**Hand-over after the visit: reception robot with chest tablet**

The customer runs hotels, bank halls and exhibition sites. They want a self-driving robot that greets visitors, answers by voice and touch screen, leads them to a place and returns to its dock. They will own 300 a year and pay for every repair.

- **Look:** a friendly standing figure with a face, 1.4 to 1.75 m tall. It should seem to hold the screen in its arms, with no cables in sight.
- **Room:** at most 700 mm wide, 650 mm deep and 45 kg. It turns on the spot in a 900 mm aisle.
- **Screen:** their standard touch computer, 21.5 inch, 535 x 330 x 22 mm, 4.5 kg, VESA 100, 12 V 24 W, ports in one rear bay. Its middle sits 0.9 to 1.15 m above the floor. Guests lean on it with 150 N downwards.
- **Going:** hard indoor floors, seams of 4 mm, access ramps of 1:12, at least 0.75 m/s.
- **Power:** 24 V, six hours at a mean 48 W. Their docks touch two contacts 343 mm above the floor, 30 mm apart, and give up to 29.4 V and 2.5 A.
- **Safety:** it stops for people ahead and for stairs, also while docking or backing. Staff can stop it by hand. It should stay up when shoved with 75 N at 1.3 m height while its wheels are blocked.
- **Repair:** their own technicians, with hand tools, change a battery or a drive within 30 minutes and leave the figure standing assembled.
- **Cost:** €3,500 for parts and assembly.

# The design

## What the lobby asks of it

I size the drive at the 45 kg limit and stability at the expected 35 kg, or 343 N. Four cases govern:

- **Lean:** 150 N plus the screen's 44 N, acting 227 mm ahead of the body's axis.
- **Ramp:** 45 kg on 1:12 with 0.02 rolling resistance (assumed) needs 441 x (0.083 + 0.02) = 45 N.
- **Shove:** 75 N at 1.3 m.
- **Uneven floor:** the crest and foot of a ramp.

Nothing in the brief needs a moving head or arm, so at €3,500 both are fixed. Only the wheels are driven.

## Main choices

| Question | Option | Result |
|---|---|---|
| Wheels | Six on a rigid plate | At a ramp's foot the drive wheels hang 157 x 209 / 366 / 12 = 7.5 mm clear |
| | Two drive wheels in front, one castor behind | Axle 185 mm ahead, tail 283 mm behind: sweeps 936 mm, over the 900 mm aisle |
| | **Four castors, two sprung drive wheels near the middle** | All touch; sweeps about 760 mm |
| Screen support | Bracket from the chest | Shows between chest and screen |
| | Arm shells carry it | Nylon and glued seams under constant bending |
| | **Steel tube inside each arm** | Shells only cover it |
| Large shells | Injection moulding | A steel mould for a 620 mm base, spread over 300 sets a year |
| | Hand-laid glass fibre | Labour on every set |
| | **Rotational moulding** | Simple moulds, seamless 3 mm skin with flanges |

## Keeping two wheels pressed to the floor

The castors stand as far out as they can swivel inside the hem. Each drive hangs on a swing arm, with its pivot 120 mm ahead of the axle and 51 mm above the floor. The arm moves 4.3 degrees either way, which gives the wheel 120 x sin 4.3° = 9 mm against the 7.5 mm needed.

The spring is squeezed from 70 to 51 mm and gives about 29 N. It acts 180 mm from the pivot, so the tyre gets 29 x 180 / 120 = 44 N. The drive's own weight brings that to about 65 N. Stronger springs would unload the castors, and the tall body would tip sooner.

**Torque.** The ramp takes 45 / 2 x 0.08 = 1.8 N m per wheel. Accelerating at 0.5 m/s² on it takes 2.7 N m. The bought 24 V planetary motor gives 2.7 N m rated and 5 N m peak. At 100 rpm the 160 mm tyre runs 0.84 m/s.

**Grip.** Forward thrust adds 51/120 = 0.43 of itself to the tyre's load. At a ramp's foot, where I estimate 40 N per tyre, climbing needs a friction of about 23 / 50 = 0.46. Backing up the same ramp needs 23 / 30 = 0.77, and the tyres may slip: the control must turn the robot to climb forwards, or a wider stance must make room for stronger springs.

**Bearings.** The middle of the tyre lies between the two 6002 bearings, so the tyre's upright load is not overhung. The motor's shaft floats in the axle and passes only torque, through a key.

## A screen held only by its arms

One milled carrier joins both wrists to the VESA holes and covers the port bay. Each arm tube is 18 x 2 mm steel with a section modulus of 363 mm³. Half the load on a 222 mm lever gives 97 x 222 / 363 = 59 MPa, against 235 MPa yield.

The arms plug into a shoulder bar on a 40 x 40 x 1.5 mm steel mast. The shove puts 87 N m into the mast's foot, or about 31 MPa. The mast stands on a bridge over the motors. The motor slots leave the chassis plate only a 40 mm neck, and the bridge is bolted down on both sides of them to tie the halves together.

## Skin for 300 a year

| Pieces | Material | Process | What it asks of the shape |
|---|---|---|---|
| Base, covers, column, hips, arms, head | PA6 | Rotational moulding, routed | Even 3 mm wall, openings cut later |
| Torso panels, crown | ABS | Thermoforming | Open shapes with draft |
| Knee band, speaker box | ABS | Injection moulding | Draft, rounded roots at walls and bosses |
| Waist ring | ABS | Routed from plate | Flat profile |
| Chassis, bridge, brackets | Steel S235 | Laser, bending | Constant thickness |
| Mast, arm tubes | Steel S235 | Sawn or bent, welded | Stock sections |
| Deck, lidar bracket, battery tray | Aluminium 5052 | Laser, bending | Press-in nuts and studs |
| Swing arms, carrier | Aluminium 6061 | Milling | Few set-ups |
| Hubs, bearing housings | Aluminium 6061 | Turning | Seats cut in one chucking |
| Axles, pivot shafts | Stainless 303 | Turning, milling | Bar sizes |
| Tyres | Rubber | Moulding | Parting at the crown |

Large mouldings scatter in size. The lower shells therefore stand on the chassis alone, and the hips can slide 8 mm up or down on the waist ring.

## Seeing people, edges and the dock

The lidar sits 24 mm behind a slot whose ends are 52 mm either side of the middle: 2 x atan(52/24) = 130 degrees. Four of the six sonars look outside that field.

A stop from full speed takes 0.84² / (2 x 0.5) = 0.71 m, or 0.76 m with one sensor frame. A range sensor low in the chest sees the floor from about 0.4 to 2.7 m ahead of the castors. Docking and backing must be held to 0.25 m/s, where the model's notes still allow 0.35 m/s, and four cliff sensors under the hem guard them.

Two nickel-plated brass pads meet the dock. The stop button on the back drops two relays in series.

## Power and leads

A 24 V, 15 Ah pack holds 360 Wh, which is 7.5 hours at 48 W. It lies behind the axle, against the screen's weight. One loom climbs the mast. The screen's leads run inside the left arm into the carrier, and the head's leads run through the neck.

## Building it and opening it again

1. Castors, bridge, battery and boards go on the chassis.
2. The mast goes on, then both drive units from below.
3. The base shell is lowered over the mast. The lidar follows through the right hatch, then the covers, column and hips.
4. The upper frame, arms, chest, screen, back and head complete it.

For a battery, a technician turns one hexagon screw under the hem, takes off the tail cover, unscrews the service panel and lays it aside, unplugs the pack, undoes the tray's two rear screws and slides it out on its tray. For a drive, the robot is raised, the motor's lead is unplugged behind the left cover and its tie cut, and the guide screw and two pivot screws release the unit downwards.

## Against the brief

| Target | Verdict |
|---|---|
| 1.4 to 1.75 m tall | Met: 1,550 mm |
| 700 x 650 mm | Met: 620 x 579 mm, screen included |
| 900 mm aisle | Met: about 760 mm |
| 45 kg | Met at the expected 35 kg, and still met a tenth heavier; to be weighed |
| Screen's middle, 0.9 to 1.15 m | Met: 1.01 m |
| Screen interface, hidden leads | Met: VESA 100, 12 V from a 3 A converter for its 2 A, leads inside arm and carrier |
| Face and voice | Eyes, ears and mouth are modelled, with four microphones and two 5 W speakers; speech to be tested in a busy hall |
| 150 N lean | Met at the screen's middle on a level floor: 59 MPa in the arms; tips with 150 x 0.042 = 6 N m against 343 x 0.146 − 130 x 0.157 = 30 N m, the tyres' lift taken off. On a corner one arm takes most of it, to be tested; there 150 x 0.157 = 24 N m tips sideways against (343 − 130) x 0.110 = 23 N m, so the lean is **missed** |
| 0.75 m/s | Met: 0.84 m/s |
| 1:12 ramp | Torque and travel met; grip to be tested; stopping downhill to be worked out, for grip and for tipping |
| 4 mm seams | To be tested; the 50 mm castors will not take much over 5 mm |
| Six hours at 48 W | 7.5 hours by capacity when new; six take 288 / 360 = 80% of it, so a pack that has aged below that must be changed; mean draw to be tested |
| Dock contacts | Met: 343 mm up, 30 mm apart, 2.5 A through a 4 A fuse; that the pack suits 29.4 V must be settled with its maker |
| People ahead | To be tested; flanks and rear have only sonars |
| Stairs | To be tested; the front cliff sensors give about 135 mm. A stop from 0.35 m/s would need about 123 mm of it and leave 0.03 s for the sensors' delay, so docking and backing must be held to 0.25 m/s, where the stop takes 0.25² / (2 x 0.5) = 63 mm and leaves (0.135 − 0.063) / 0.25 = 0.29 s |
| Stop by hand | On the level the relays cut the drive and a resistor brakes it, over a distance still to be worked out; **missed** on a ramp, where it may creep afterwards |
| 75 N shove, wheels blocked | **Missed:** at most 343 x 0.146 / 1.3 = 39 N forwards, about 23 N with the springs' lift |
| Repair in 30 minutes | Access met for the battery; for a drive the robot must be raised 160 − 35 = 125 mm, on a stand that has yet to be designed; time to be tested |
| €3,500 | Not costed; fixed neck and arms, rotational moulds and bought drives serve it, but parts and assembly must be priced before release |

Bearing the shove would need a support at least 320 mm ahead of the axis, outside the hem. I kept the hem clear of visitors' feet, but 35 kg falling on someone is worse: castors and hem must move outwards, with ballast low in the chassis up to the 45 kg limit. How far has to be worked out for the shove from every side and the lean on a corner, within 700 x 650 mm and the aisle; the drives' travel and the cliff sensors' reach must grow with it. Half the depth, less 52 mm for wall and swivelling and 23 mm for the castor's trail, leaves 325 − 52 − 23 = 250 mm. With the weight centred, that bears (441 − 130) x 0.250 / 1.3 = 60 N while the tyres lift and 441 x 0.250 / 1.3 = 85 N once they hang free, so the robot will rock under 75 N, and whether it stays up must be tested. There is no parking brake, so a robot switched off on a ramp may creep. Both drive motors must get brakes that a spring closes when the power drops and that staff can release by hand, each good for 441 x 0.083 / 2 x 0.08 = 1.5 N m at the wheel. Each motor ends 33 mm from the middle and the chassis plate's neck begins at 20 mm, which leaves only 13 mm, so the drives must move outwards with the hem to make room. The lidar must come out before the base shell can be lifted.

The model that follows still has the narrow stance and no brakes. Both hold up its release.

design.py (build123d, millimetres) builds the pieces and their assembly, and ends with product, the parts list, where each made piece names the folder of its shop programs. Its other words: bodies: what moves as one, the first standing still; joins: how the copies of a body hold; joints: a tree, each at 0 in the pose drawn; holds_by: the pair that keeps a setting, or hand, or load; stops: copies that meet at the end of a range; rolls: how it runs on the floor; springs: their two ends; order: each copy with the way it comes from, and how far; show: about six seconds of the product at work; along: threaded on before the wire is fixed; yearly: how many are made in a year; spec: the ratings, loads, sizes and flows of such a product; drives: what moves each axis; harnesses: wires and cables with their ends, holds and runs, cut to length. Part 1 of 4:

FILE: design.py
import functools
import math

from build123d import *


# ================================================================ sizes of the skin
WALL, SEAM = 3, 1
HEM_Z, KNEE_Z, COLUMN_Z, WAIST_Z, SHOULDER_Z, CHIN_Z, HEAD_Z = 35, 405, 419, 854, 1308, 1349, 1447
KNEE_X, KNEE_Y, KNEE_FULLNESS = 124, 112, 2.1
# The hem's radius every 10 degrees, from the front round to the back
HEM_RADII = (263, 268, 284, 305, 321, 331, 334, 328, 311, 281, 254, 237, 231, 235, 247, 262, 274, 281, 283)
# Base rows: height, per cent of the way from the knee's oval out to the hem
BASE_WIDEST_Z = 56
BASE_ROWS = [(28, 94), (40, 98), (BASE_WIDEST_Z, 100), (100, 94), (140, 83), (180, 66), (220, 47), (270, 26), (330, 11), (385, 3), (430, 0)]
# Upright rows: height, right x, left x, front y, back y, fullness (2 is an ellipse)
COLUMN_ROWS = [(405, -125, 125, -113, 113, 2.1), (480, -122, 122, -111, 111, 2.1), (550, -128, 128, -116, 116, 2.1), (620, -143, 143, -127, 127, 2.1),
               (690, -161, 161, -139, 139, 2.1), (745, -167, 167, -141, 140, 2.1), (805, -158, 158, -129, 125, 2.1), (872, -123, 123, -100, 98, 2.2)]
TORSO_ROWS = [(835, -125, 125, -96, 99, 2.3), (930, -113, 113, -99, 82, 2.4), (1010, -120, 120, -112, 81, 2.5), (1090, -138, 138, -121, 83, 2.6),
              (1160, -159, 159, -121, 84, 2.8), (1220, -172, 172, -108, 83, 3.2), (1260, -172, 172, -88, 77, 3.3), (1285, -158, 158, -69, 67, 3.2),
              (1301, -128, 128, -55, 55, 3), (1313, -70, 70, -42, 42, 2.6)]
UPPER_ARM_ROWS = [(960, 150, 222, -65, 5, 2), (1050, 149, 223, -63, 21, 2.1), (1130, 143, 225, -62, 38, 2.2), (1190, 130, 225, -62, 47, 2.3),
                  (1230, 118, 218, -59, 46, 2.3), (1258, 112, 200, -50, 39, 2.3), (1272, 115, 178, -37, 27, 2.2), (1278, 126, 158, -22, 12, 2.1)]
# Head rows: distance from the middle, half depth, half height
HEAD_ROWS = [(0, 110, 103), (30, 107, 100), (62, 99, 92), (94, 85, 80), (136, 57, 57)]
# Bent rows, from the upper arm's lower end: y and z of the inner line, y and z of the outer line, half width
ELBOW_AT, ELBOW_YAW = (186, -29, 975), 14.5
ELBOW_ROWS = [(-36, 0, 36, 0, 36), (-38, -9, 29, -48, 36), (-42, -15, 19, -90, 36), (-49, -19, -10, -109, 36), (-58, -20, -42, -105, 36), (-68, -17, -68, -95, 36)]
FOREARM_ROWS = [ELBOW_ROWS[-1], (-110, 8, -125, -67, 38), (-157, 38, -178, -29, 38), (-218, 80, -244, 28, 34)]
CUFF = Plane((0, -68, -56), x_dir=(1, 0, 0), z_dir=(0, -1, 0))  # where the elbow meets the forearm, z into the forearm
SLEEVE_D, SLEEVE_WALL, SLEEVE_L, SLEEVE_COLLAR_D, ARM_BORE, WRIST_BORE = 57.5, 1.5, 11, 64, 58, 54  # way through the arm's joints
# Seam lines, as corners with their radii
KNEE_LINE = [(-400, 0), (400, 0), (400, 262), (58, KNEE_Z, 120), (-58, KNEE_Z, 120), (-400, 262)]
SADDLE_Z = 690
SADDLE_LINE = [(-250, 300), (250, 300), (250, 806), (136, 806, 30), (52, SADDLE_Z, 82), (-52, SADDLE_Z, 82), (-136, 806, 30), (-250, 806)]
FLANK_LINE = [(62, 800), (62, 1000, 400), (80, 1140, 70), (128, 1188, 20), (145, 1345)]
CROWN_Z = 80
CROWN_LINE = [(-150, -150), (150, -150), (150, -20), (46, CROWN_Z, 100), (-36, CROWN_Z, 100), (-150, 16)]
LOBE_AT, LOBE_TURN, TAIL_Y = (213, -132), 28, 207  # middles of the seams between the base and its three covers
LOBE_REBATE = (5, 1.2)  # width and depth of the step beside each of those seams
WAIST_RING, WAIST_RING_Y, WAIST_BAND = (246, 196, 95), -1, 9  # the band that shows between hips and torso
SHOULDER_AT, SHOULDER_LEAN = (156, -5, 1213), 7
SCREEN_W, SCREEN_H, SCREEN_T, SCREEN_LEAN = 535, 330, 22, 17
SCREEN = Pos(0, -296, 855) * Rot(-SCREEN_LEAN, 0, 0) * Pos(0, SCREEN_T, SCREEN_H / 2) * Rot(-90, 0, 0)  # middle of its back, z toward the chest
SCREEN_EDGE, GLASS, GLASS_T, DISPLAY = 10, (SCREEN_W - 7, SCREEN_H - 7, 5), 2, (476, 268)
SCREEN_BLEND = [(0, SCREEN_T - SCREEN_EDGE), (2, 8), (8, 3.5), (24, 0)]  # from the thin rim into the flat back: inset, depth
BEZEL_LAP = 3  # of the bezel over the display
WRIST_X, WRIST_Y, WRIST_D, WRIST_T, WRIST_EDGE = 138, 2, 100, 10, 5
EAR_X, EAR_D, EAR_T, EAR_DISC_D, EAR_DISC_T = 125, 120, 8, 90, 2
EYE_X, EYE_Z, EYE_D, PUPIL_D = 53, -9, 36, 19
EYE_SUNK, EYE_SOCKET_FLOOR, EYE_SOCKET_DEEP = 4, 37, 5.5  # each eye lies in a dish, about 48 across at the skin
MOUTH_Z, MOUTH_LINE = -62, [(-22, 4, 2), (0, -8, 20), (22, 4, 2)]
NECK_FOOT_D, NECK_TOP_D, NECK_H, NECK_FLARE = 98, 76, CHIN_Z - SHOULDER_Z, 100
SLOT_Z, SLOT_H = 105, 17
SONAR_Z, SONAR_ANGLES, SONAR_HOLE, SONAR_COLLAR_D = 442, (-150, -75, -30, 30, 75, 150), 20, 25
CONTACT_X, CONTACT_Z, CONTACT_W, CONTACT_H = 15, 343, 23, 34
CAMERA_Z, CAMERA_HOLE = 1240, 9
MIC_Z, MIC_PITCH = 1262, 30

# ================================================================ sizes of catalogue units
# Swivel castor
CASTOR_D = 50  # wheel diameter
CASTOR_W = 20  # tread width
CASTOR_H = 70  # total height, floor to plate top
CASTOR_PL = 60  # plate length
CASTOR_PW = 60  # plate width
CASTOR_PT = 2  # plate thickness
CASTOR_HX = 48  # bolt holes apart, along the plate's length
CASTOR_HY = 48  # bolt holes apart, along its width
CASTOR_HOLE = 6.2  # bolt hole
CASTOR_OFF = 23  # axle behind the swivel axis
CASTOR_HUB = 25  # hub length, between the fork's legs
CASTOR_AXLE = 6  # axle bolt
CASTOR_T = 2  # fork sheet thickness
CASTOR_RACE = 40  # diameter of the swivel bearing
CASTOR_RH = 8  # height of the swivel bearing
# Loudspeaker
SPEAKER_W = 52  # frame's width, both ways
SPEAKER_DEEP = 32  # depth behind the flange
SPEAKER_CUT = 48  # cut-out
SPEAKER_PITCH = 42  # between the screw holes, both ways
SPEAKER_HOLE = 3.4  # screw hole
SPEAKER_TRAY = 18  # basket depth
SPEAKER_MAG = 40  # magnet diameter
SPEAKER_MAG_T = 8  # magnet thickness
SPEAKER_MAG_ID = 20  # magnet's hole
SPEAKER_PLATE = 3  # thickness of each steel plate at the magnet
# Emergency stop
STOP_D = 22  # threaded body in the hole
STOP_COLLAR = 29.5  # collar diameter
STOP_COLLAR_H = 11  # collar height
STOP_HEAD = 40  # mushroom head diameter
STOP_HEAD_H = 19  # head height
STOP_RISE = 39  # head's top above the panel
STOP_TRAVEL = 5  # travel to the latch
STOP_PANEL = 2  # panel thickness that it is drawn for
STOP_MAX_PANEL = 5  # thickest panel
STOP_NUT = 29  # fixing ring diameter
STOP_NUT_H = 6  # fixing ring height
STOP_DEEP = 47  # depth behind the panel's front
STOP_BLOCK_W = 10  # width of one contact block
STOP_BLOCK_L = 38  # length of the contact blocks
STOP_BLOCKS = 2  # contact blocks side by side
STOP_SCREW = 5.5  # head of a terminal screw, turned from behind
# Charge socket
SOCKET_PIN = 2.45  # centre pin
SOCKET_MOUTH = 6.3  # opening for the plug
SOCKET_FLANGE = 13.8  # flange diameter
SOCKET_FLANGE_H = 2  # flange height
SOCKET_NECK = 12  # major diameter of the neck's thread
SOCKET_FLATS = 11  # across the neck's two flats
SOCKET_LEN = 14  # neck length behind the panel's front
SOCKET_DEEP = 10  # depth that the plug enters
SOCKET_PANEL = 2  # panel thickness as drawn
SOCKET_NUT = 14  # nut, across flats
SOCKET_NUT_H = 4.3  # nut height
SOCKET_TAGS = [[0, 0], [0, -4], [0, 4]]  # solder tags, as [x, y]: centre pin, sleeve, switch
SOCKET_TAG = [2.2, 0.4, 4.5]  # tag: width, thickness, length
# Main switch
SWITCH_HOLE = 20  # hole in the panel
SWITCH_BEZEL = 23  # bezel's diameter
SWITCH_LIP = 2  # bezel's height above the panel
SWITCH_PANEL_MIN = 0.8  # thinnest panel
SWITCH_PANEL_MAX = 2.5  # thickest panel
SWITCH_DEPTH = 14  # body behind the panel's front, without terminals
SWITCH_BALL = 16.6  # rocker's diameter
SWITCH_TIP = 10  # rocker's tilt to either side
SWITCH_TABS = [(0, -3.5), (0, 3.5)]  # terminals' places
SWITCH_TAB = 4.8  # terminals' width
SWITCH_TAB_T = 0.8  # terminals' thickness
SWITCH_TAB_L = 8  # terminals' length


# ================================================================ helpers
SIDES = (1, -1)  # the robot's left, then its right
FRONT, BACK, ABOVE, BELOW, ACROSS = (0, -1, 0), (0, 1, 0), (0, 0, 1), (0, 0, -1), (1, 0, 0)
UP, DOWN = (Align.CENTER, Align.CENTER, Align.MIN), (Align.CENTER, Align.CENTER, Align.MAX)


def rounded(corners):
    """A face from corners (x, y) or (x, y, radius)."""
    points, ends, edges = [Vector(*c[:2]) for c in corners], [], []
    for k, (p, corner) in enumerate(zip(points, corners)):
        if len(corner) == 2:
            ends.append((p, p))
            continue
        back, on = (points[k - 1] - p).normalized(), (points[(k + 1) % len(points)] - p).normalized()
        half, r = math.acos(back.dot(on)) / 2, corner[2]
        ends.append((p + back * r / math.tan(half), p + on * r / math.tan(half)))
        edges.append(Edge.make_three_point_arc(ends[-1][0], p + (back + on).normalized() * (r / math.sin(half) - r), ends[-1][1]))
    return Face(Wire(edges + [Edge.make_line(ends[k - 1][1], ends[k][0]) for k in range(len(ends))]))


def both_sides(corners):
    """Corners on the +x side, followed by their mirror image."""
    return [*corners, *[(-c[0], *c[1:]) for c in reversed(corners)]]


def bent(line, thick):
    """The section of a sheet that is bent along a middle line, with an inside radius of one thickness."""
    points, corners = [Vector(*p) for p in line], []
    lefts = [(b - a).normalized().rotate(Axis.Z, 90) for a, b in zip(points, points[1:])]
    for hand in SIDES:
        for p, before, after in list(zip(points, lefts[:1] + lefts, lefts + lefts[-1:]))[::hand]:
            spot, turn = p + (before + after) * (hand * thick / 2 / (1 + before.dot(after))), hand * before.cross(after).Z
            corners.append((spot.X, spot.Y, thick if turn > 0 else 2 * thick) if turn else (spot.X, spot.Y))
    return rounded(corners)


def prism(corners, plane, grow=0):
    """A seam line's outline, grown or shrunk, drawn right through the robot."""
    with BuildPart() as block:
        with BuildSketch(plane):
            add(rounded(corners))
            if grow:
                offset(amount=grow, kind=Kind.INTERSECTION)
        extrude(amount=400, both=True)
    return block.part


def eased(rows, count):
    """So many rows at even steps, on curves that pass through the given ones and never overshoot them."""
    steps = [math.dist(a, b) for a, b in zip(rows, rows[1:])]
    rates = [[(v - u) / h for u, v in zip(a, b)] for a, b, h in zip(rows, rows[1:], steps)]
    slopes = [rates[0], *([2 * p * q / (p + q) if p * q > 0 else 0 for p, q in zip(a, b)] for a, b in zip(rates, rates[1:])), rates[-1]]
    out = []
    for i in range(count):
        s, k = i * sum(steps) / (count - 1), 0
        while k < len(steps) - 1 and s > steps[k]:
            s, k = s - steps[k], k + 1
        t, h = s / steps[k], steps[k]
        out.append([(1 + 2 * t) * (1 - t) ** 2 * a + t * (1 - t) ** 2 * h * p + t * t * (3 - 2 * t) * b + t * t * (t - 1) * h * q
                    for a, b, p, q in zip(rows[k], rows[k + 1], slopes[k], slopes[k + 1])])
    return out


def oval(fullness, count, start):
    """Points round a unit oval; fullness 2 is a circle, 4 nearly a square."""
    ways = [(math.cos(t), math.sin(t)) for t in (math.radians(start) + math.tau * k / count for k in range(count))]
    return [(c / r, s / r) for c, s in ways for r in [(abs(c) ** fullness + abs(s) ** fullness) ** (1 / fullness)]]


def base_rings():
    radii, rings = HEM_RADII[::-1] + HEM_RADII[1:-1], []
    for z, share in eased(BASE_ROWS, 22):
        rings.append([])
        for (c, s), hem in zip(oval(2, len(radii), 90), radii):
            knee = (abs(c / KNEE_X) ** KNEE_FULLNESS + abs(s / KNEE_Y) ** KNEE_FULLNESS) ** (-1 / KNEE_FULLNESS)
            r = knee + (hem - knee) * share / 100
            rings[-1].append(Vector(r * c, r * s, z))
    return rings


def upright_rings(rows, count, around, start):
    return [[Vector((x0 + x1 + (x1 - x0) * c) / 2, (y0 + y1 + (y1 - y0) * s) / 2, z) for c, s in oval(fullness, around, start)]
            for z, x0, x1, y0, y1, fullness in eased(rows, count)]


def head_rings():
    rows = [(-x, y, z) for x, y, z in HEAD_ROWS[:0:-1]] + HEAD_ROWS
    return [[Vector(x, y * c, z * s) for c, s in oval(2, 16, -30)] for x, y, z in eased(rows, 11)]


def bent_rings(rows, count):
    return [[Vector(half * c, (y0 + y1 + (y1 - y0) * s) / 2, (z0 + z1 + (z1 - z0) * s) / 2) for c, s in oval(2, 12, 30)] for y0, z0, y1, z1, half in eased(rows, count)]


RINGS = {"base": base_rings(), "column": upright_rings(COLUMN_ROWS, 12, 20, 72), "torso": upright_rings(TORSO_ROWS, 22, 28, 90), "head": head_rings(),
         "upper arm": upright_rings(UPPER_ARM_ROWS, 22, 16, 135), "elbow": bent_rings(ELBOW_ROWS, 14), "forearm": bent_rings(FOREARM_ROWS, 6)}


@functools.cache
def skin(name, depth=0):
    """The solid lofted through a limb's rings, or what lies a depth under its surface. Its ends run past the piece."""
    rings, wires = RINGS[name], []
    for i, ring in enumerate(rings):
        before, after, middle = rings[max(i - 1, 0)], rings[min(i + 1, len(rings) - 1)], sum(ring, Vector()) / len(ring)
        axis, points = (ring[0] - middle).cross(ring[2] - middle), []
        for k, p in enumerate(ring):
            along = after[k] - before[k]
            normal = (ring[(k + 1) % len(ring)] - ring[k - 1]).cross(along).normalized()
            shift = normal * math.copysign(depth, normal.dot(middle - p))
            if i in (0, len(rings) - 1):  # the end rings stay flat
                shift -= along * (shift.dot(axis) / along.dot(axis))
            points.append(p + shift)
        wires.append(Wire([Edge.make_spline(points, periodic=True, parameters=list(range(len(points) + 1)))]))
    return Solid.make_loft(wires)


def on_skin(name, start, way):
    """The plane that touches a limb where a ray from inside leaves it: z outward, x level."""
    point, normal = max(skin(name).find_intersection_points(Axis(start, way)), key=lambda hit: hit[0].dot(Vector(way)))
    return Plane(point, x_dir=Vector(0, 0, 1).cross(normal), z_dir=normal)


def facing(at, way):
    """A place whose z points that way."""
    return Location(Plane(at, z_dir=way))


def circle(radius, count, start):
    return [(radius * c, radius * s) for c, s in oval(2, count, start)]


def grid(x, y, about=(0, 0)):
    """Four points, x and y each side of a middle."""
    return [(about[0] + i * x, about[1] + k * y) for i in SIDES for k in SIDES]


def spread(plane, spots):
    """Places at these points of a plane or place."""
    return [(plane.location if isinstance(plane, Plane) else plane) * Pos(*spot) for spot in spots]


def stacked(places, z=0, over=False):
    """The same places, moved along their own z, and perhaps turned over."""
    return [spread(place, [(0, 0, z)])[0] * Rot(180 * over, 0, 0) for place in places]


def from_above(z, spots):
    return spread(level(z), spots)


def from_below(z, spots):
    return stacked(from_above(z, spots), over=True)


def rim(builder, d, z):
    """The round edge that is nearest to this diameter and height."""
    return min(builder.edges().filter_by(GeomType.CIRCLE), key=lambda edge: math.hypot(2 * edge.radius - d, edge.arc_center.Z - z))


def ring(outside, inside, high):
    with BuildPart() as part:
        Cylinder(outside / 2, high, align=UP)
        Hole(inside / 2)
    return part.part


def level(z):
    return Plane.XY.offset(z)


def shoulder(side):
    """An arm's seat on the torso, z into the arm: side is 1 for the left arm."""
    return Plane(Pos(side * SHOULDER_AT[0], *SHOULDER_AT[1:]) * Rot(0, 0, side * 90) * Rot(90 + SHOULDER_LEAN, 0, 0))


def arm_place(side):
    """Where an elbow and its forearm hang."""
    return Pos(side * ELBOW_AT[0], *ELBOW_AT[1:]) * Rot(0, 0, -side * ELBOW_YAW)


# ================================================================ places on the skin
WRIST = Plane(arm_place(1).inverse() * SCREEN * Pos(WRIST_X, WRIST_Y, WRIST_T))  # the left forearm's end, z into the arm
LOBES = [*[Plane(Pos(side * LOBE_AT[0], LOBE_AT[1], 0) * Rot(0, 0, side * (90 - LOBE_TURN)) * Rot(90, 0, 0)) for side in SIDES],
         Plane((0, TAIL_Y, 0), x_dir=(-1, 0, 0), z_dir=BACK)]  # left, right, tail: y up from the floor, z outward
LOBE_SECTIONS = [Plane(lobe.origin, x_dir=lobe.z_dir, z_dir=-lobe.x_dir) for lobe in LOBES]  # square to those seams: x outward, y up
CONTACTS = [on_skin("base", (side * CONTACT_X, 0, CONTACT_Z), FRONT) for side in SIDES]
SONARS = [on_skin("column", (0, 0, SONAR_Z), Vector(FRONT).rotate(Axis.Z, angle)) for angle in SONAR_ANGLES]
EYES = [on_skin("head", (side * EYE_X, 0, EYE_Z), FRONT).offset(-EYE_SUNK) for side in SIDES]
MIC_PORT = on_skin("torso", (0, 0, MIC_Z), FRONT)
MOUTH = on_skin("head", (0, 0, MOUTH_Z), FRONT)
EARS = [Plane((side * EAR_X, 0, 0), x_dir=(0, side, 0), z_dir=(side, 0, 0)) for side in SIDES]

# ================================================================ sizes of what the covers hide
CLEAR = {3: 3.4, 4: 4.5, 5: 5.5, 6: 6.6}  # ISO 273 clearance holes
RIVET_NUTS = {3: (5, 8, 0.8, 9, 3.7), 5: (7, 10, 1, 13, 5.5)}  # hole, head, head height, length, thread length
CLINCH_NUTS = {3: (4.2, 6.3, 1.5), 4: (5.4, 7.9, 2), 6: (8.7, 11, 4)}  # hole, body, body height
GLUE, LEAD_IN = 0.1, 0.5  # bond line, chamfer
INSIDE_R, ROOT_R = WALL / 2, WALL / 4  # of injection mouldings: where walls meet, and at the root of a boss
# Shell flanges
HEM_OPENING = [(-397, -238, 150), (397, -238, 150), (0, 388, 160)]
BASE_TABS, COVER_TABS = [(0, -248, 180), (194, 101, -58), (-194, 101, 58)], [(265, -163, -118), (-265, -163, 118), (0, 260, 0)]  # screw x, y, turn of the tab
HEM_TABS = BASE_TABS + COVER_TABS
# Behind the left cover lies the controller, behind the right the power board and its fuse. With the service panel laid aside,
# the battery is unplugged and slides out by the tail on its tray. Each drive unit drops out under the chassis.
HATCHES, HATCH_CUTTER = 2 * [[(115, 120), (88, 145), (62, 166)]] + [[(109, 136), (80, 169)]], 18  # half width and height of each step
COVER_WALL_Z = 90  # of a cover's flat wall only two lugs so high are left
COVER_MOUTHS = [both_sides([(wide, 20, 7), (wide, COVER_WALL_Z + 10, 7)]) for (wide, _), *_ in HATCHES]
DOWELS, DOWEL_HOLE = [[(side * (wide + 12), 62) for side in SIDES] for (wide, _), *_ in HATCHES], 9
TRUNK_BORE, TRUNK_SCREWS, KNEE_GATE = 160, grid(95, 25), (0, 95)
SADDLE_OPENING, SADDLE_SCREWS = (230, 110, 45), [(0, side * 68) for side in SIDES]
SAW_D, LIDAR_SLOT, TAIL_WINDOW = 100, (-269, 9, SLOT_H), (290, 18, 32)  # y and travel of the saw's middle, height
CROWN_OPENING, CROWN_GAP, CROWN_MAGNETS = (120, 116, 30), 0.5, [(side * 70, 0) for side in SIDES]
MAGNET_D, MAGNET_T, MAGNET_SEAT = 6, 2, 6.3
CAP_MAGNET_D = 5  # the crown's own magnets leave the head room to swell
SHOULDER_SCREWS, SHOULDER_PLATE = grid(16, 24), (46, 62, 7)
SHOULDER_WAYS, SHOULDER_WAY_D = {side: (side * 16, -50) for side in SIDES}, 26
# The screen computer's back, as sold: VESA 100 (MIS-D, four M4), and beside it one sunk bay whose ports face sideways
VESA_SCREWS, VESA_THREAD, PORT_BAY, PORT_BAY_X = grid(50, 50), 9, (90, 76, 12), 56
PORT_WALL = Location(Plane((PORT_BAY_X, 0, -PORT_BAY[2] / 2), x_dir=(0, 1, 0), z_dir=ACROSS))
PORTS = {name: PORT_WALL * Pos(along, 0) for name, along in (("camera", -28), ("microphones", -10), ("power", 6), ("sound", 18), ("serial", 30))}
# One carrier joins both wrists to the VESA holes and covers the bay; all leads reach it through the left wrist
CARRIER_T, CARRIER_W, CARRIER_PAD, CARRIER_WINDOW = 4, 84, (118, 118, 6), (76, 76, 12)
WRIST_SPIGOT_D, WRIST_POCKET, WRIST_CLOCK = WRIST_BORE - 1, (84, 6.5), 45
WRIST_WINDOW, WRIST_WINDOW_AT, WRIST_HOLE = (36, 20), (0, -11), 7  # the holes leave each arm's screws 1 of play each way
WRIST_SPOTS = [(side * WRIST_X, WRIST_Y) for side in SIDES]  # on the screen's back
WRISTS = [Pos(spot) * Rot(0, 0, -side * WRIST_CLOCK) for spot, side in zip(WRIST_SPOTS, SIDES)]
# A bent steel tube runs through each arm and carries the screen; the shells only cover it
BONE_D, BONE_WALL, BONE_BEND, BONE_TOP, BONE_KNEE, BONE_REACH = 18, 2, 45, 20, -40, 203.5
NUT_PLATE_T, SHOULDER_SPACER, SPACER_SEAT = 6, (12, 6.4, 7), 11.9  # the spacers take the screws' force past flank and arm shell
WRIST_BLOCK, WRIST_BLOCK_AT, WRIST_TILT, BLOCK_THREAD = (30, 18, 20), 10, 20, 12
BLOCK_SCREWS = [(side * 9, 0) for side in SIDES]
BLOCK_FACE = Plane(Rot(WRIST_TILT, 0, 0))  # of a wrist block, against the carrier
BLOCK_SEATS = [SCREEN * wrist * Pos(0, WRIST_BLOCK_AT, WRIST_T + WALL) for wrist in WRISTS]
BLOCK_FIXINGS = [wrist * Pos(x, WRIST_BLOCK_AT, WRIST_POCKET[1]) for wrist in WRISTS for x, _ in BLOCK_SCREWS]
BLOCK_PLACES = [seat * Rot(-WRIST_TILT, 0, 0) for seat in BLOCK_SEATS]
EAR_SCREWS, EAR_WAY_D, NECK_SCREWS, NECK_WAY_D, NECK_NOTCH_D = circle(30, 3, 90), 40, circle(25, 4, 45), 24, 36
CONTACT_STUDS = [(0, side * 9) for side in SIDES]  # two, so that a pad can't turn against its neighbour
# The shells stand on the chassis alone: the hips slide on the waist ring, 8 up or down, as the mouldings scatter and swell
WAIST_RING_T, WAIST_RING_WALL, WAIST_RING_WAY, WAIST_PLAY = 20, 12, 172, 1
# Chassis
CHASSIS_Z, CHASSIS_T, CHASSIS_EDGE = CASTOR_H, 6, 0.4
CHASSIS_TOP = CHASSIS_Z + CHASSIS_T
CHASSIS_GAP, CUT_OUTS = 4, [(20, -54), (142, -54), (142, -160), (178, -160), (178, -113), (229, -113), (229, -52), (300, -52), (300, 57), (142, 57), (142, -2), (20, -2)]
SHEET = 2
HEM_TAB_W, HEM_TAB_T = 36, 3
HEM_TAB_Z = HEM_Z - RIVET_NUTS[5][2] - HEM_TAB_T
HEM_TAB_LINE = [*[(y, HEM_TAB_Z + HEM_TAB_T / 2) for y in (9, -18)], *[(y, CHASSIS_Z - HEM_TAB_T / 2) for y in (-18, -36)]]
CASTOR_X, CASTOR_ROOM, CASTOR_EAR_D = 110, 98, 88
CASTORS = [(side * CASTOR_X, y) for y in (-208, 158) for side in SIDES]  # as far out as they can swivel inside the hem
CASTOR_SCREWS = [spot for castor in CASTORS for spot in grid(CASTOR_HX / 2, CASTOR_HY / 2, castor)]
BRIDGE_TOP, BRIDGE_T, BRIDGE_W, BRIDGE_FOOT, BRIDGE_FRONT, BRIDGE_BACK = 136, 3, 120, 28, -105, 62
BRIDGE_LINE = both_sides([(BRIDGE_W / 2 + BRIDGE_FOOT, CHASSIS_TOP + BRIDGE_T / 2),
    *[((BRIDGE_W - BRIDGE_T) / 2, z) for z in (CHASSIS_TOP + BRIDGE_T / 2, BRIDGE_TOP - BRIDGE_T / 2)]])
BRIDGE_ARCH = (56, 70, 16)
BRIDGE_SCREWS = [(side * 77, y) for side in SIDES for y in (-94, -68, 13, 50)]
# Drive unit: x toward the pivot, z outward along the axle from the gearbox's face
WHEEL_D, WHEEL_W, TRACK, AXLE_Y, MOTOR_X = 160, 45, 400, -28, 164
WHEEL_NOTCHES, WHEEL_NOTCH = [(side * TRACK / 2, 30) for side in SIDES], (WHEEL_W + 7, 52, 10)  # in the hem's flange
AXLE_Z, WHEEL_MID = WHEEL_D / 2, TRACK / 2 - MOTOR_X
DRIVES = [Location(Plane((side * MOTOR_X, AXLE_Y, AXLE_Z), x_dir=FRONT, z_dir=(side, 0, 0))) for side in SIDES]
MOTOR_D, MOTOR_GEAR, MOTOR_CAN, MOTOR_ENCODER, MOTOR_BOSS, MOTOR_SHAFT = 42, 50, 67, 14, 25, 8
MOTOR_LEAD = facing((MOTOR_D / 2, 0, -MOTOR_GEAR - MOTOR_CAN - MOTOR_ENCODER / 2), (1, 0, 0))
MOTORS = [drive * Rot(0, 0, -side * 30) for drive, side in zip(DRIVES, SIDES)]  # clocked so that the lead points forward and up
MOTOR_SCREWS, HOUSING_SCREWS = circle(16, 4, 45), circle(30, 4, 45)
# The pivot lies low and far ahead, so that the drive's torque shifts little load. On a level floor the arm stands midway between its buffers:
# the wheel rises or drops 9, where the crest or the foot of a 1:12 ramp asks for 7.5.
ARM_IN, ARM_OUT, ARM_WEB, ARM_PIVOT, ARM_DROP, ARM_SPRING, ARM_TAIL_T = -16, 8, 5, 120, 29, -60, 10
ARM_BUMP, ARM_DROOP = 4.3, -4.3
ARM_EYES = {side: (ARM_PIVOT, side * ARM_DROP) for side in SIDES}
ARM_HEAD_D, ARM_EYE_D, ARM_TAIL, GUIDE_SLOT, GUIDE_AT = 72, 30, 76, (15, 10), ARM_SPRING - 0.5
ARM_MID = (ARM_IN + ARM_OUT) / 2
POCKET_D, PILOT_D, FLANGE_D, FLANGE_END, HOUSING_D, HOUSING_END = 44, 48, 72, 16, 46, 50
BEARING_BORE, BEARING_D, BEARING_W, SPACER_D, SPACER_W = 15, 32, 9, 20, 6  # bearing 6002
CHAMBER_D, CHAMBER_END, LIP_D, CLIP_GROOVE = 41, 9, 28, (33.7, 1.3)  # groove for DIN 472 32 x 1.2
BEARINGS = (23, 23 + BEARING_W + SPACER_W)
COLLAR_D, COLLAR_START, SHAFT_ROOM, END_THREAD = 19, 7, 17, 14
MOTOR_KEY_W, MOTOR_KEY_L, MOTOR_KEY_AT, MOTOR_KEY_SUNK = 3, 14, 14, 1.8  # DIN 6885 A 3 x 3 x 14
MOTOR_KEY_SEAT = Plane((MOTOR_SHAFT / 2 - MOTOR_KEY_SUNK, 0, MOTOR_KEY_AT), x_dir=ABOVE, z_dir=(1, 0, 0))
SHAFT_FLOAT = 0.15  # the greased shaft floats in the axle's bore and drives by its key alone
MOTOR_KEYWAY_TOP, KEYWAY_RELIEF = 5.4, (11.6, 2.5)  # the keyway's roof lies 0.2 over the key; diameter and width of the groove that it runs out in
SLIP, TIGHT, SLIDING = 0.03, 0.005, 0.012  # play of a slip fit; middles of the bearings' seats, k5 on the axle and H7 in the housing
HUB_D, HUB_RIM, HUB_BORE, HUB_BOSS, HUB_END = 112, 5, 14, 32, 69
HUB_WINDOW_D, TYRE_CROWN, TYRE_EDGE = 18, 1, 7
HUB_START = BEARINGS[1] + BEARING_W + SPACER_W
KEY_W, KEY_L, KEY_AT, KEY_SUNK, KEYWAY_TOP = 5, 12, 61, 3, 9.3  # DIN 6885 A 5 x 5 x 12
KEY_SEAT = Plane((HUB_BORE / 2 - KEY_SUNK, 0, KEY_AT), x_dir=ABOVE, z_dir=(1, 0, 0))
PIVOT_D, PIVOT_L, PIVOT_SCREW, BUSH_D, BUSH_L = 16, 76, 30, 18, 12
PIVOT_Z, PIVOT_FLAT, PIVOT_CLIP = AXLE_Z - ARM_DROP, 4, (ARM_OUT - ARM_IN) / 2 + 1.15
PIVOT_SPACER = (14, 6.4, CHASSIS_Z - PIVOT_Z - PIVOT_FLAT)
PIVOT_ROUND, PIVOT_GROOVE = 35, (15.2, 1.1)  # length between the flats; groove for DIN 471 16 x 1
PIVOT_Y, SPRING_X, SPRING_Y = AXLE_Y - ARM_PIVOT, MOTOR_X + ARM_MID, AXLE_Y - ARM_SPRING
PIVOT_SCREWS = [(side * SPRING_X + end * PIVOT_SCREW, PIVOT_Y) for side in SIDES for end in SIDES]
SPRINGS = [(side * SPRING_X, SPRING_Y) for side in SIDES]
SPRING_D, SPRING_WIRE, SPRING_FREE, SPRING_Z = 21, 1.8, 70, AXLE_Z + ARM_TAIL_T / 2
GUIDE_D, GUIDE_L, POST_D, BUFFER_T, BUFFER_GAP, GUIDE_WASHER_T = 8, 50, 16, 5, 14.3, 1.6
POST_Z = SPRING_Z + BUFFER_GAP + BUFFER_T
# Mast and upper frame
MAST, MAST_WALL, FOOT_T, BAR, FRAME_T, SHOULDER_T, NECK_D, NECK_FLANGE_D = 40, 1.5, 6, 30, 4, 3, 30, 64
FOOT_SCREWS, MAST_SCREWS = grid(40, 40), grid(32, 34)
FRAME_Z = WAIST_Z + WAIST_BAND
BAR_Z, BAR_WALL = SHOULDER_AT[2], 2
FOOT, FOOT_WINGS, MAST_FLANGE, WAIST_PLATE = (104, 104, 6), (346, 40, 10), (84, 88, 8), (206, 88, 12)
GUSSET_LINE = [(-16, -60, 4), (17, -60, 4), (17, 22, 6), (-27, 22, 6), (-27, -22, 6)]
BAR_HALF, STUB, STUB_END, STUB_SCREW_XS = 142, (25, 20), 90, (100, 120)  # each arm plugs into the bar and is screwed from behind
STUB_Y = SHOULDER_AT[1] + BAR / 2 - BAR_WALL - STUB[0] / 2
STUB_FIXINGS = [facing((side * x, SHOULDER_AT[1] + BAR / 2, BAR_Z), BACK) for side in SIDES for x in STUB_SCREW_XS]
FOOT_TOP, SHOULDER_BACK = BRIDGE_TOP + FOOT_T, SHOULDER_SPACER[2] / 2 + SHOULDER_T
MAST_L, SPINE_L, NECK_L = FRAME_Z - FOOT_T - FOOT_TOP, BAR_Z - BAR / 2 - FRAME_Z - FRAME_T, CHIN_Z - FRAME_T - BAR_Z - BAR / 2
NECK_PORT_D, NECK_PORT_AT, NECK_SLEEVE_BORE = 18, 25, NECK_FLANGE_D + 0.6
CHEST_PLATE_Y, CHEST_PLATE, SPINE_PLATE = -60, (124, 915, 1254), (110, 900, 1125)  # width, lower edge, upper edge
PANEL_GAP, PANEL_SCREW_X, PAD_T = 0.4, 34, 2
PANEL_ROWS = [(930, 25), (1100, 50)]  # height of a pair of panel screws, length of the chest's standoffs there
PANEL_SCREWS = [(side * PANEL_SCREW_X, z) for z, _ in PANEL_ROWS for side in SIDES]
BACK_STANDOFF = 50
SPINE_PLATE_Y = MAST / 2 + SHEET
CHEST_SEATS = [Plane((side * PANEL_SCREW_X, CHEST_PLATE_Y - SHEET - long - PAD_T - WALL, z), z_dir=FRONT) for z, long in PANEL_ROWS for side in SIDES]
BACK_SEATS = [Plane((x, SPINE_PLATE_Y + BACK_STANDOFF + PAD_T + WALL, z), z_dir=BACK) for x, z in PANEL_SCREWS]
FLANK_SEAT_X, FLANK_SEAT_Z = 112, 895
FLANK_SEATS = [Plane((side * FLANK_SEAT_X, 0, FLANK_SEAT_Z), z_dir=(side, 0, 0)) for side in SIDES]
FLANK_TAB_X = FLANK_SEAT_X - WALL - PAD_T - SHEET / 2
FLANK_TAB_W, FLANK_TAB_LINE = 20, [(85, FRAME_Z + FRAME_T + SHEET / 2), (FLANK_TAB_X, FRAME_Z + FRAME_T + SHEET / 2), (FLANK_TAB_X, FLANK_SEAT_Z + 9)]
STOP_SEAT, STOP_HOLE = Plane((0, 80, 1165), x_dir=(-1, 0, 0), z_dir=BACK), 22.5  # IEC 60947-5-1 panel hole
DIMPLES = [*[(seat, 13) for seat in CHEST_SEATS + BACK_SEATS + FLANK_SEATS], (STOP_SEAT, 44)]
SPEAKER_Z, SPEAKER_RIM, SPEAKER_SEAL, SPEAKER_GAP = 1015, 2, (51, 44, 6), 5.6
SPEAKERS = [(side * 31, SPEAKER_Z) for side in SIDES]
SPEAKER_SEATS = [on_skin("torso", (x, 0, z), FRONT).offset(-WALL - SPEAKER_GAP - SPEAKER_RIM) for x, z in SPEAKERS]
SPEAKER_SCREWS = grid(SPEAKER_PITCH / 2, SPEAKER_PITCH / 2)
SPEAKER_BOX, BOX_DRAFT, BOX_BOSS_D, BOX_BOSS_H, BOX_PILOT = (122, 90, 7), 1.5, 7, 8, 2.3
BOX_SCREWS, BOX_WAY, BOX_WAY_D = grid(25, 51, (0, SPEAKER_Z)), (0, 982), 6
GRILLE, GRILLE_D = [(x + u, z + v) for x, z in SPEAKERS for u, v in [(0, 0), *circle(9, 6, 0), *circle(18, 12, 0)]], 5
MICS, MIC_HOLE, MIC_DUCT = [((k - 1.5) * MIC_PITCH, 0) for k in range(4)], 2, 4
MIC_SEAT = MIC_PORT.offset(-WALL - 2.3)
CAMERA, MIC_BAR = (30, 20, 14), (104, 10, 6)
CAMERA_SCREWS = [(side * 11, CAMERA_Z) for side in SIDES]
# Electrics
BATTERY, BATTERY_Y, TRAY_T, FOAM_T, FOAM_SQUEEZED = (150, 120, 75), 128, 1.5, 3, 2
BATTERY_Z = CHASSIS_TOP + TRAY_T + FOAM_SQUEEZED
BATTERY_BAY = [side + 2 * FOAM_SQUEEZED for side in BATTERY]  # foam lies between the pack and all metal
STRAP_YS, STRAP_SCREW_X = (BATTERY_Y - 33, BATTERY_Y + 33), 94
STRAP_SCREWS = [(side * STRAP_SCREW_X, y) for y in STRAP_YS for side in SIDES]
TRAY_L, TRAY_H, STRAP_W, FOAM_STRIP = 206, 14, 20, (50, 8)
TRAY_FLOOR, TRAY_LIP, TRAY_EAR_W, TRAY_SPACER = BATTERY_BAY[1] - 4 * TRAY_T, 124, 22, (7, 4.3, 2)
TRAY_PEGS, TRAY_SCREWS = [(side * 92, 76) for side in SIDES], [(side * 76, 215) for side in SIDES]  # its slots slide under two heads in front; two screws hold it at the tail
TRAY_LINE = both_sides([((BATTERY_BAY[1] + TRAY_T) / 2, z) for z in (TRAY_H, TRAY_T / 2)])
STRAP_LINE = both_sides([(TRAY_L / 2, TRAY_T / 2), *[((BATTERY_BAY[0] + TRAY_T) / 2, z + TRAY_T / 2) for z in (0, BATTERY_BAY[2])]])
DECK_Y, DECK_SIZE, BOARDS_Y = -130, (260, 148), -118
GROMMETS, GROMMET_HOLE, GROMMET_BORE = [(40, -182), (90, -182)], 25, 19
DECK_SCREWS, DECK_POSTS = [(side * 30, -85) for side in SIDES], [(side * 60, -158) for side in SIDES]
BOARD_T, BOARD_RISE, BOARD_HOLE = 1.6, 8, 3.2
BASE_BOARD, BASE_BOARD_HOLES = (116, 92), (53, 41)
POWER_BOARD_AT, CONTROL_BOARD_AT = (-64, BOARDS_Y), (64, BOARDS_Y)
BOARD_SCREWS = grid(*BASE_BOARD_HOLES, POWER_BOARD_AT) + grid(*BASE_BOARD_HOLES, CONTROL_BOARD_AT)
TORSO_BOARD, TORSO_BOARD_HOLES, TORSO_BOARD_Z = (96, 76), (43, 33), 1010
# The lidar stands close behind its slot, whose ends bound the scan. Its bracket overhangs the hem's flange, so it goes in after the base shell, by the right hatch.
LIDAR_Y, LIDAR_BODY, LIDAR_D, LIDAR_H, LIDAR_HOLES = -230, (38.6, 38.6, 22), 35, 34, grid(14, 14)
LIDAR_SOCKET = Pos(0, LIDAR_BODY[1] / 2, 6)
LIDAR_BRACKET, LIDAR_BRACKET_T, LIDAR_NUTS = (69.2, 42, 4), 1.5, [(side * 26, 14) for side in SIDES]  # the dock receivers guide it in, with 0.4 of play each side
LIDAR_SEAT = Pos(0, LIDAR_Y, CHASSIS_TOP + LIDAR_BRACKET_T)
LIDAR_SCREWS = [(x, LIDAR_Y + y) for x, y in LIDAR_NUTS]
LIDAR_DOWELS, LIDAR_DOWEL_HOLE = [(x, LIDAR_Y + y) for x, y in LIDAR_HOLES if y > 0], 6.1  # the heads of its rear screws dowel it to the chassis
RECEIVERS, RECEIVER, RECEIVER_HOLES = [(side * 44, -226) for side in SIDES], (18, 12, 28), [(side * 5, 0) for side in SIDES]
RECEIVER_SCREWS = [(x + u, y) for x, y in RECEIVERS for u, _ in RECEIVER_HOLES]
# The floor sensor looks out under the screen. Its 45 degree field takes in the floor from 0.4 to 2.7 m ahead of the castors, and 160 or more outside each tyre;
# a stop from full speed takes 0.8 m. The robot drives only onto floor that this sensor has seen; it docks, and backs along its own track, at 0.35 m/s at most.
FLOOR_SENSOR, FLOOR_LENS_H, FLOOR_SCREWS = (30, 14, 16), 12, [(side * 6, 0) for side in SIDES]
FLOOR_DIP, FLOOR_WINDOW_Z, FLOOR_WINDOW_D, TONGUE_Z, TONGUE_L = 40, 892, 24, 908, 25
TONGUE = Pos(0, TONGUE_Z, SHEET / 2) * Rot(FLOOR_DIP - 90, 0, 0)  # the root of the chest plate's tongue, which runs along -y
TONGUE_SEAT = TONGUE * Pos(0, FLOOR_SENSOR[1] / 2 - TONGUE_L, SHEET / 2)
CHEST_PLATE_LINE = [(CHEST_PLATE[2], SHEET / 2), *[tuple((TONGUE * Pos(0, -y)).position)[1:] for y in (0, TONGUE_L)]]
# Four cliff sensors look out under the hem, at the floor 135 beyond the castors: they guard docking and backing
CLIFF, CLIFF_FOOT, CLIFF_DIP, CLIFF_HOLES = (16, 12, 17), (32, 12, 2), 20, [(side * 12, 0) for side in SIDES]
CLIFFS = [Pos(side * 35, y, CHASSIS_Z) * Rot(0, 0, side * turn) for y, turn in ((-160, 15), (166, 165)) for side in SIDES]
CLIFF_SCREWS = [tuple(place.position)[:2] for cliff in CLIFFS for place in spread(cliff, CLIFF_HOLES)]
CLIFF_WAY, CLIFF_WAY_D = (114, -100), 30
SERVICE_Y, SERVICE_SCREWS = 235, [(side * 17, 216) for side in SIDES]
SERVICE_W, SERVICE_LINE = 96, [(206, CHASSIS_TOP + SHEET / 2), (SERVICE_Y - SHEET / 2, CHASSIS_TOP + SHEET / 2), (SERVICE_Y - SHEET / 2, 124)]
SERVICE_HOLES = [(-32, 20.2), (2, 16.2), (33, 12.2)]  # x and hole of the main switch, the gauge and the charge socket
CHASSIS_THREADS = {6: CASTOR_SCREWS + BRIDGE_SCREWS + PIVOT_SCREWS, 4: TRAY_PEGS + TRAY_SCREWS + SERVICE_SCREWS, 3: CLIFF_SCREWS}
GASKET_T, HEAD_GASKET_T, SONAR_D, SONAR_LIP_D, SONAR_L, GAUGE_L = 1.5, 2.5, 15, 17, 22, 18
HEAD_FOOT_D, HEAD_FOOT_Z = 60, CHIN_Z - HEAD_Z + WALL + PAD_T
SENSOR_Y, SENSOR, SENSOR_SCREWS = -36, (30, 18, 10), [(side * 10, 0) for side in SIDES]
SENSOR_SEAT = Plane((0, SENSOR_Y, MOUTH_Z), x_dir=(1, 0, 0), z_dir=FRONT)
HEAD_FRAME_LINE = [(HEAD_FOOT_D / 2, HEAD_FOOT_Z + SHEET / 2), (SENSOR_Y + SHEET / 2, HEAD_FOOT_Z + SHEET / 2), (SENSOR_Y + SHEET / 2, MOUTH_Z + 9)]
EYE_BOARD_D, EYE_FACE, EYE_BACK, EYE_DEEP, PUPIL_STEM, PUPIL_THREAD = 34, 0.8, 8, 12, 8, 9
# Tie mounts: what each sticks on, where, the way of its cable, and the way it faces
STRAP_TOP, TIE_MOUNT_W, TIE_MOUNT_H = BATTERY_Z + BATTERY[2] + FOAM_SQUEEZED + TRAY_T, 19, 4.6
TIE_MOUNTS = {"left motor": ("Chassis plate-1", (30, -118, CHASSIS_TOP), FRONT, ABOVE), "right motor": ("Chassis plate-1", (-30, -118, CHASSIS_TOP), FRONT, ABOVE),
              "lidar": ("Chassis plate-1", (64, -194, CHASSIS_TOP), ACROSS, ABOVE), "receiver": ("Chassis plate-1", (0, -143, CHASSIS_TOP), ACROSS, ABOVE),
              "tray front": ("Chassis plate-1", (-118, 84, CHASSIS_TOP), FRONT, ABOVE), "tray rear": ("Chassis plate-1", (-118, 156, CHASSIS_TOP), FRONT, ABOVE),
              "wing": ("Mast foot-1", (-64, SPRING_Y, FOOT_TOP), FRONT, ABOVE), "foot": ("Mast foot-1", (-41, -18, FOOT_TOP), FRONT, ABOVE),
              "battery": ("Mast foot-1", (-86, SPRING_Y, FOOT_TOP), FRONT, ABOVE),
              "trunk": ("Spine plate-1", (0, SPINE_PLATE_Y, 930), ABOVE, BACK), "head": ("Spine plate-1", (16, SPINE_PLATE_Y, 1110), ABOVE, BACK),
              "speakers": ("Chest plate-1", (-50, CHEST_PLATE_Y, 958), ACROSS, BACK),
              "pack": ("Chassis plate-1", (-140, 84, CHASSIS_TOP), FRONT, ABOVE),
              **{f"floor {k}": ("Chassis plate-1", (0, y, CHASSIS_Z), FRONT, BELOW) for k, y in enumerate((120, 30, -60), 1)},
              "floor 4": ("Chassis plate-1", (56, -116, CHASSIS_Z), ACROSS, BELOW), "deck": ("Deck-1", (116, -128, BRIDGE_TOP), ACROSS, BELOW)}
EAR_BOARD_D, EAR_ROOM_D, EAR_FLOOR, EAR_EDGE, EAR_SEAT_D, EAR_SEAT = 84, 86, 2, 3, EAR_DISC_D + 0.5, EAR_T - 0.6


# ================================================================ outer bodies: depth 0 is the mould's cavity, WALL the room inside
def lining(name, depth):
    """What lies less than 0.8 under a depth in a limb: the melt fills a sharp corner that far."""
    return skin(name) - skin(name, depth + 0.8)


@functools.cache
def base_body(depth=0):
    wide, deep = LOBE_REBATE
    sunk = skin("base", depth + deep).split(level(HEM_Z + depth))
    with BuildPart() as body:
        add(skin("base", depth))
        add(prism(KNEE_LINE, Plane.YZ, -depth), mode=Mode.INTERSECT)
        split(bisect_by=level(HEM_Z + depth))
        for wall in [lobe.offset(-SEAM / 2 - depth) for lobe in LOBES]:
            split(bisect_by=wall.offset(-wide), keep=Keep.BOTTOM)
            add(sunk.split(wall.offset(-wide)).split(wall, Keep.BOTTOM))
        if depth:  # the melt fills the corners under the knee and at the foot of each flat wall
            add(lining("base", depth) - prism(KNEE_LINE, Plane.YZ, -depth - 0.8), mode=Mode.SUBTRACT)
            with Locations(*[spread(section, [(-SEAM / 2 - depth, HEM_Z + depth)])[0] for section in LOBE_SECTIONS]):
                Box(2.4, 2.4, 400, rotation=(0, 0, 45), mode=Mode.SUBTRACT)
    return body.part


@functools.cache
def cover_body(k, depth=0):
    with BuildPart() as body:
        add(skin("base", depth))
        split(bisect_by=LOBES[k].offset(SEAM / 2 + depth))
        split(bisect_by=level(HEM_Z + depth))
    return body.part


@functools.cache
def column_body(depth=0):
    with BuildPart() as body:
        add(skin("column", depth))
        add(prism(SADDLE_LINE, Plane.XZ, -depth), mode=Mode.INTERSECT)
        split(bisect_by=level(COLUMN_Z + depth))
        if depth:  # the melt fills the sharp corner under the saddle's edge
            add(lining("column", depth) - prism(SADDLE_LINE, Plane.XZ, -depth - 0.8), mode=Mode.SUBTRACT)
    return body.part


@functools.cache
def hip_body(depth=0):
    with BuildPart() as body:
        add(skin("column", depth))
        add(prism(SADDLE_LINE, Plane.XZ, SEAM + depth), mode=Mode.SUBTRACT)
        split(bisect_by=level(WAIST_Z - depth), keep=Keep.BOTTOM)
    return body.part

@functools.cache
def torso_body(depth=0):
    with BuildPart() as body:
        add(skin("torso", depth))
        for side in SIDES:  # the top falls to front and back, for draft
            split(bisect_by=Plane(Pos(0, 0, SHOULDER_Z - depth) * Rot(side * 1.5, 0, 0)), keep=Keep.BOTTOM)
        with Locations(*[shoulder(side).offset(-depth) for side in SIDES]):
            Box(300, 320, 60, align=UP, mode=Mode.SUBTRACT)
        for seat, floor_d in DIMPLES:  # flat seats for the screws and the stop button
            with Locations(seat.offset(-depth)):
                Cone(floor_d / 2 + 0.4 * depth, floor_d / 2 + 0.4 * depth + 20, 12, align=UP, mode=Mode.SUBTRACT)
    return body.part


@functools.cache
def upper_arm_body(depth=0):
    with BuildPart() as body:
        add(skin("upper arm", depth))
        split(bisect_by=shoulder(1).offset(depth))
        split(bisect_by=level(ELBOW_AT[2] + SEAM + depth))
    return body.part


@functools.cache
def elbow_body(depth=0):
    with BuildPart() as body:
        add(skin("elbow", depth))
        if depth:
            split(bisect_by=level(-depth), keep=Keep.BOTTOM)
            split(bisect_by=CUFF.offset(-depth), keep=Keep.BOTTOM)
            add(body.part.split(CUFF.offset(-depth - 0.3)) - skin("elbow", depth + 0.4), mode=Mode.SUBTRACT)  # the melt fills the corner at the cuff
    return body.part


@functools.cache
def forearm_body(depth=0):
    with BuildPart() as body:
        add(skin("forearm", depth))
        split(bisect_by=CUFF.offset(SEAM + depth))
        split(bisect_by=WRIST.offset(depth))
    return body.part


@functools.cache
def head_body(depth=0):
    with BuildPart() as body:
        add(skin("head", depth))
        add(prism(CROWN_LINE, Plane.YZ, -depth), mode=Mode.INTERSECT)
        with Locations((0, 0, CHIN_Z - HEAD_Z + depth)):  # flats for the ears and the neck
            Box(2 * (EAR_X - depth), 400, 400, align=UP, mode=Mode.INTERSECT)
        with Locations(*stacked(EYES, EYE_SUNK - EYE_SOCKET_DEEP - depth)):
            Cone(EYE_SOCKET_FLOOR / 2 + 0.3 * depth, EYE_SOCKET_FLOOR / 2 + 0.3 * depth + 15, 10, align=UP, mode=Mode.SUBTRACT)
    return body.part


# ================================================================ shells
def saw_cut(y, travel, high):
    with BuildPart() as cut:
        with BuildSketch(Plane((0, y, SLOT_Z))):
            SlotCenterToCenter(travel, SAW_D)
        extrude(amount=high / 2, both=True)
    return cut.part


def make_base_shell():
    with BuildPart() as shell:
        add(base_body())
        add(base_body(WALL), mode=Mode.SUBTRACT)
        with BuildSketch(level(HEM_Z)):  # the floor is cut out, leaving a flange for the rivet nuts
            add(rounded(HEM_OPENING))
            with Locations(*CASTORS):
                Circle(CASTOR_ROOM / 2)
            with Locations(*WHEEL_NOTCHES):
                RectangleRounded(*WHEEL_NOTCH)
            with Locations(*[tab[:2] for tab in BASE_TABS]):
                Circle(RIVET_NUTS[5][0] / 2)
        walls = [lobe.offset(-(SEAM + WALL) / 2) for lobe in LOBES]
        for wall, dowels in zip(walls, DOWELS):
            with BuildSketch(wall):
                with Locations(*dowels):
                    Circle(DOWEL_HOLE / 2)
        extrude(amount=2 * WALL, both=True, mode=Mode.SUBTRACT)
        for wall, steps in zip(walls, HATCHES):  # a hatch behind each cover
            for half, high in steps:
                with BuildSketch(Plane(wall.origin, x_dir=wall.x_dir, z_dir=ABOVE)):
                    SlotOverall(2 * half, HATCH_CUTTER)
                extrude(amount=high, mode=Mode.SUBTRACT)
        with BuildSketch(level(KNEE_Z)):
            Circle(TRUNK_BORE / 2)
            with Locations(*TRUNK_SCREWS):
                Circle(RIVET_NUTS[5][0] / 2)
        extrude(amount=20, both=True, mode=Mode.SUBTRACT)
        with BuildSketch(*CONTACTS):
            with Locations(*CONTACT_STUDS):
                Circle(CLEAR[4] / 2)
        extrude(amount=10, both=True, mode=Mode.SUBTRACT)
        add(saw_cut(*LIDAR_SLOT), mode=Mode.SUBTRACT)
    return shell.part


def base_cover(k):
    """A lobe of the base. Two screw heads dowel it to the base, and one screw from below holds it"""
    with BuildPart() as room:
        add(skin("base", WALL))
        split(bisect_by=level(HEM_Z + WALL))
        with BuildSketch(LOBE_SECTIONS[k]):
            RectangleRounded(SEAM + 2 * WALL, 2 * COVER_WALL_Z, WALL)
        extrude(amount=400, both=True, mode=Mode.SUBTRACT)
    with BuildPart() as cover:
        add(cover_body(k))
        add(room.part, mode=Mode.SUBTRACT)
        with BuildSketch(level(HEM_Z)):
            add(rounded(HEM_OPENING))
            with Locations(COVER_TABS[k][:2]):
                Circle(RIVET_NUTS[5][0] / 2)
        with BuildSketch(LOBES[k].offset(SEAM / 2)):
            add(rounded(COVER_MOUTHS[k]))
            with Locations(*DOWELS[k]):
                Circle(RIVET_NUTS[5][0] / 2)
        extrude(amount=2 * WALL, both=True, mode=Mode.SUBTRACT)
    return cover.part


@functools.cache
def make_left_cover():
    return base_cover(0)


def make_right_cover():
    return mirror(make_left_cover(), Plane.YZ)


def make_tail_cover():
    with BuildPart() as cover:
        add(base_cover(2))
        add(saw_cut(*TAIL_WINDOW), mode=Mode.SUBTRACT)  # to the main switch and the charge socket
    return cover.part


@functools.cache
def knee_room():
    """The hollow of the knee band, rounded where the wall meets the flange"""
    with BuildPart() as room:
        add(skin("base", WALL))
        split(bisect_by=level(COLUMN_Z - WALL), keep=Keep.BOTTOM)
        fillet(room.faces().sort_by(Axis.Z)[-1].edges(), INSIDE_R)
    return room.part


def make_knee_band():
    with BuildPart() as band:
        add(skin("base"))
        split(bisect_by=level(COLUMN_Z), keep=Keep.BOTTOM)
        add(knee_room(), mode=Mode.SUBTRACT)
        add(prism(KNEE_LINE, Plane.YZ, SEAM / 2), mode=Mode.SUBTRACT)
        with BuildSketch(level(KNEE_Z + SEAM)):  # bosses that stand on the base's rivet nuts
            with Locations(*TRUNK_SCREWS):
                Circle(5.5)
        extrude(amount=COLUMN_Z - KNEE_Z - 2 * SEAM, taper=-1.5)
        fillet(band.edges(Select.NEW), ROOT_R)
        with BuildSketch(level(KNEE_Z)):
            Circle(TRUNK_BORE / 2)
            with Locations(*TRUNK_SCREWS):
                Circle(CLEAR[6] / 2)
        extrude(amount=20, mode=Mode.SUBTRACT)
    return band.part


def make_column_shell():
    with BuildPart() as shell:
        add(column_body())
        add(column_body(WALL), mode=Mode.SUBTRACT)
        with BuildSketch(level(COLUMN_Z)):
            Circle(TRUNK_BORE / 2)
            with Locations(*TRUNK_SCREWS, KNEE_GATE):  # the last hole clears the mark of the knee band's gate
                Circle(CLEAR[6] / 2)
        extrude(amount=2 * WALL, both=True, mode=Mode.SUBTRACT)
        with BuildSketch(level(SADDLE_Z - 2 * WALL)):
            RectangleRounded(*SADDLE_OPENING)
            with Locations(*SADDLE_SCREWS):
                Circle(RIVET_NUTS[5][0] / 2)
        extrude(amount=110, mode=Mode.SUBTRACT)
        with Locations(*SONARS):
            Cylinder(SONAR_HOLE / 2, 16, mode=Mode.SUBTRACT)
    return shell.part


def make_hip_shell():
    with BuildPart() as shell:
        add(hip_body())
        add(hip_body(WALL), mode=Mode.SUBTRACT)
        with BuildSketch(level(SADDLE_Z - 2 * WALL)):
            RectangleRounded(*SADDLE_OPENING)
            with Locations(*SADDLE_SCREWS):
                Circle(CLEAR[6] / 2)
        extrude(amount=110, mode=Mode.SUBTRACT)
        with BuildSketch(level(WAIST_Z)):
            add(waist_outline(WAIST_PLAY))
        extrude(amount=2 * WALL, both=True, mode=Mode.SUBTRACT)
    return shell.part


def waist_outline(grow=0):
    wide, deep, radius = WAIST_RING
    return rounded(both_sides([(wide / 2 + grow, WAIST_RING_Y - side * (deep / 2 + grow), radius + grow) for side in SIDES]))


def make_waist_ring():
    with BuildPart() as band:
        with BuildSketch() as way:
            add(waist_outline(-WAIST_RING_WALL))
            Rectangle(WAIST_RING_WAY, WAIST_RING[1], mode=Mode.INTERSECT)
            fillet(way.vertices().filter_by(lambda v: abs(v.X) > WAIST_RING_WAY / 2 - 1), 10)
        hollow = extrude(amount=WAIST_RING_T, mode=Mode.PRIVATE)
        extrude(waist_outline(), amount=WAIST_RING_T, dir=ABOVE)
        add(hollow, mode=Mode.SUBTRACT)
        with Locations(*TRUNK_SCREWS):
            Hole(2.5)
    return band.part


@functools.cache
def torso_shell():
    """The whole torso, from which its four panels are cut."""
    with BuildPart() as shell:
        add(torso_body())
        split(bisect_by=level(FRAME_Z + PANEL_GAP))
        add(torso_body(WALL), mode=Mode.SUBTRACT)
        with Locations(*CHEST_SEATS, *BACK_SEATS, *FLANK_SEATS):
            Cylinder(CLEAR[5] / 2, 3 * WALL, mode=Mode.SUBTRACT)
        with Locations((0, 0, SHOULDER_Z)):
            Cylinder(NECK_NOTCH_D / 2, 3 * WALL, mode=Mode.SUBTRACT)
    return shell.part


def make_chest_panel():
    with BuildPart() as panel:
        add(torso_shell())
        add(prism(both_sides(FLANK_LINE), Plane.XZ, -PANEL_GAP), mode=Mode.INTERSECT)
        split(bisect_by=Plane.XZ.offset(PANEL_GAP))
        with BuildSketch(Plane.XZ.offset(-CHEST_PLATE_Y)):
            with Locations((0, CAMERA_Z)):
                Circle(CAMERA_HOLE / 2)
            with Locations(*GRILLE):  # the speakers play from behind the screen
                Circle(GRILLE_D / 2)
            with Locations((0, FLOOR_WINDOW_Z)):  # for the floor sensor
                Circle(FLOOR_WINDOW_D / 2)
        extrude(amount=80, mode=Mode.SUBTRACT)
        with Locations(*spread(MIC_PORT, MICS)):
            Cylinder(MIC_HOLE / 2, 3 * WALL, mode=Mode.SUBTRACT)
    return panel.part


def make_back_panel():
    with BuildPart() as panel:
        add(torso_shell())
        add(prism(both_sides(FLANK_LINE), Plane.XZ, -PANEL_GAP), mode=Mode.INTERSECT)
        split(bisect_by=Plane.XZ.offset(-PANEL_GAP), keep=Keep.BOTTOM)
        with Locations(STOP_SEAT):
            Cylinder(STOP_HOLE / 2, 3 * WALL, mode=Mode.SUBTRACT)
    return panel.part
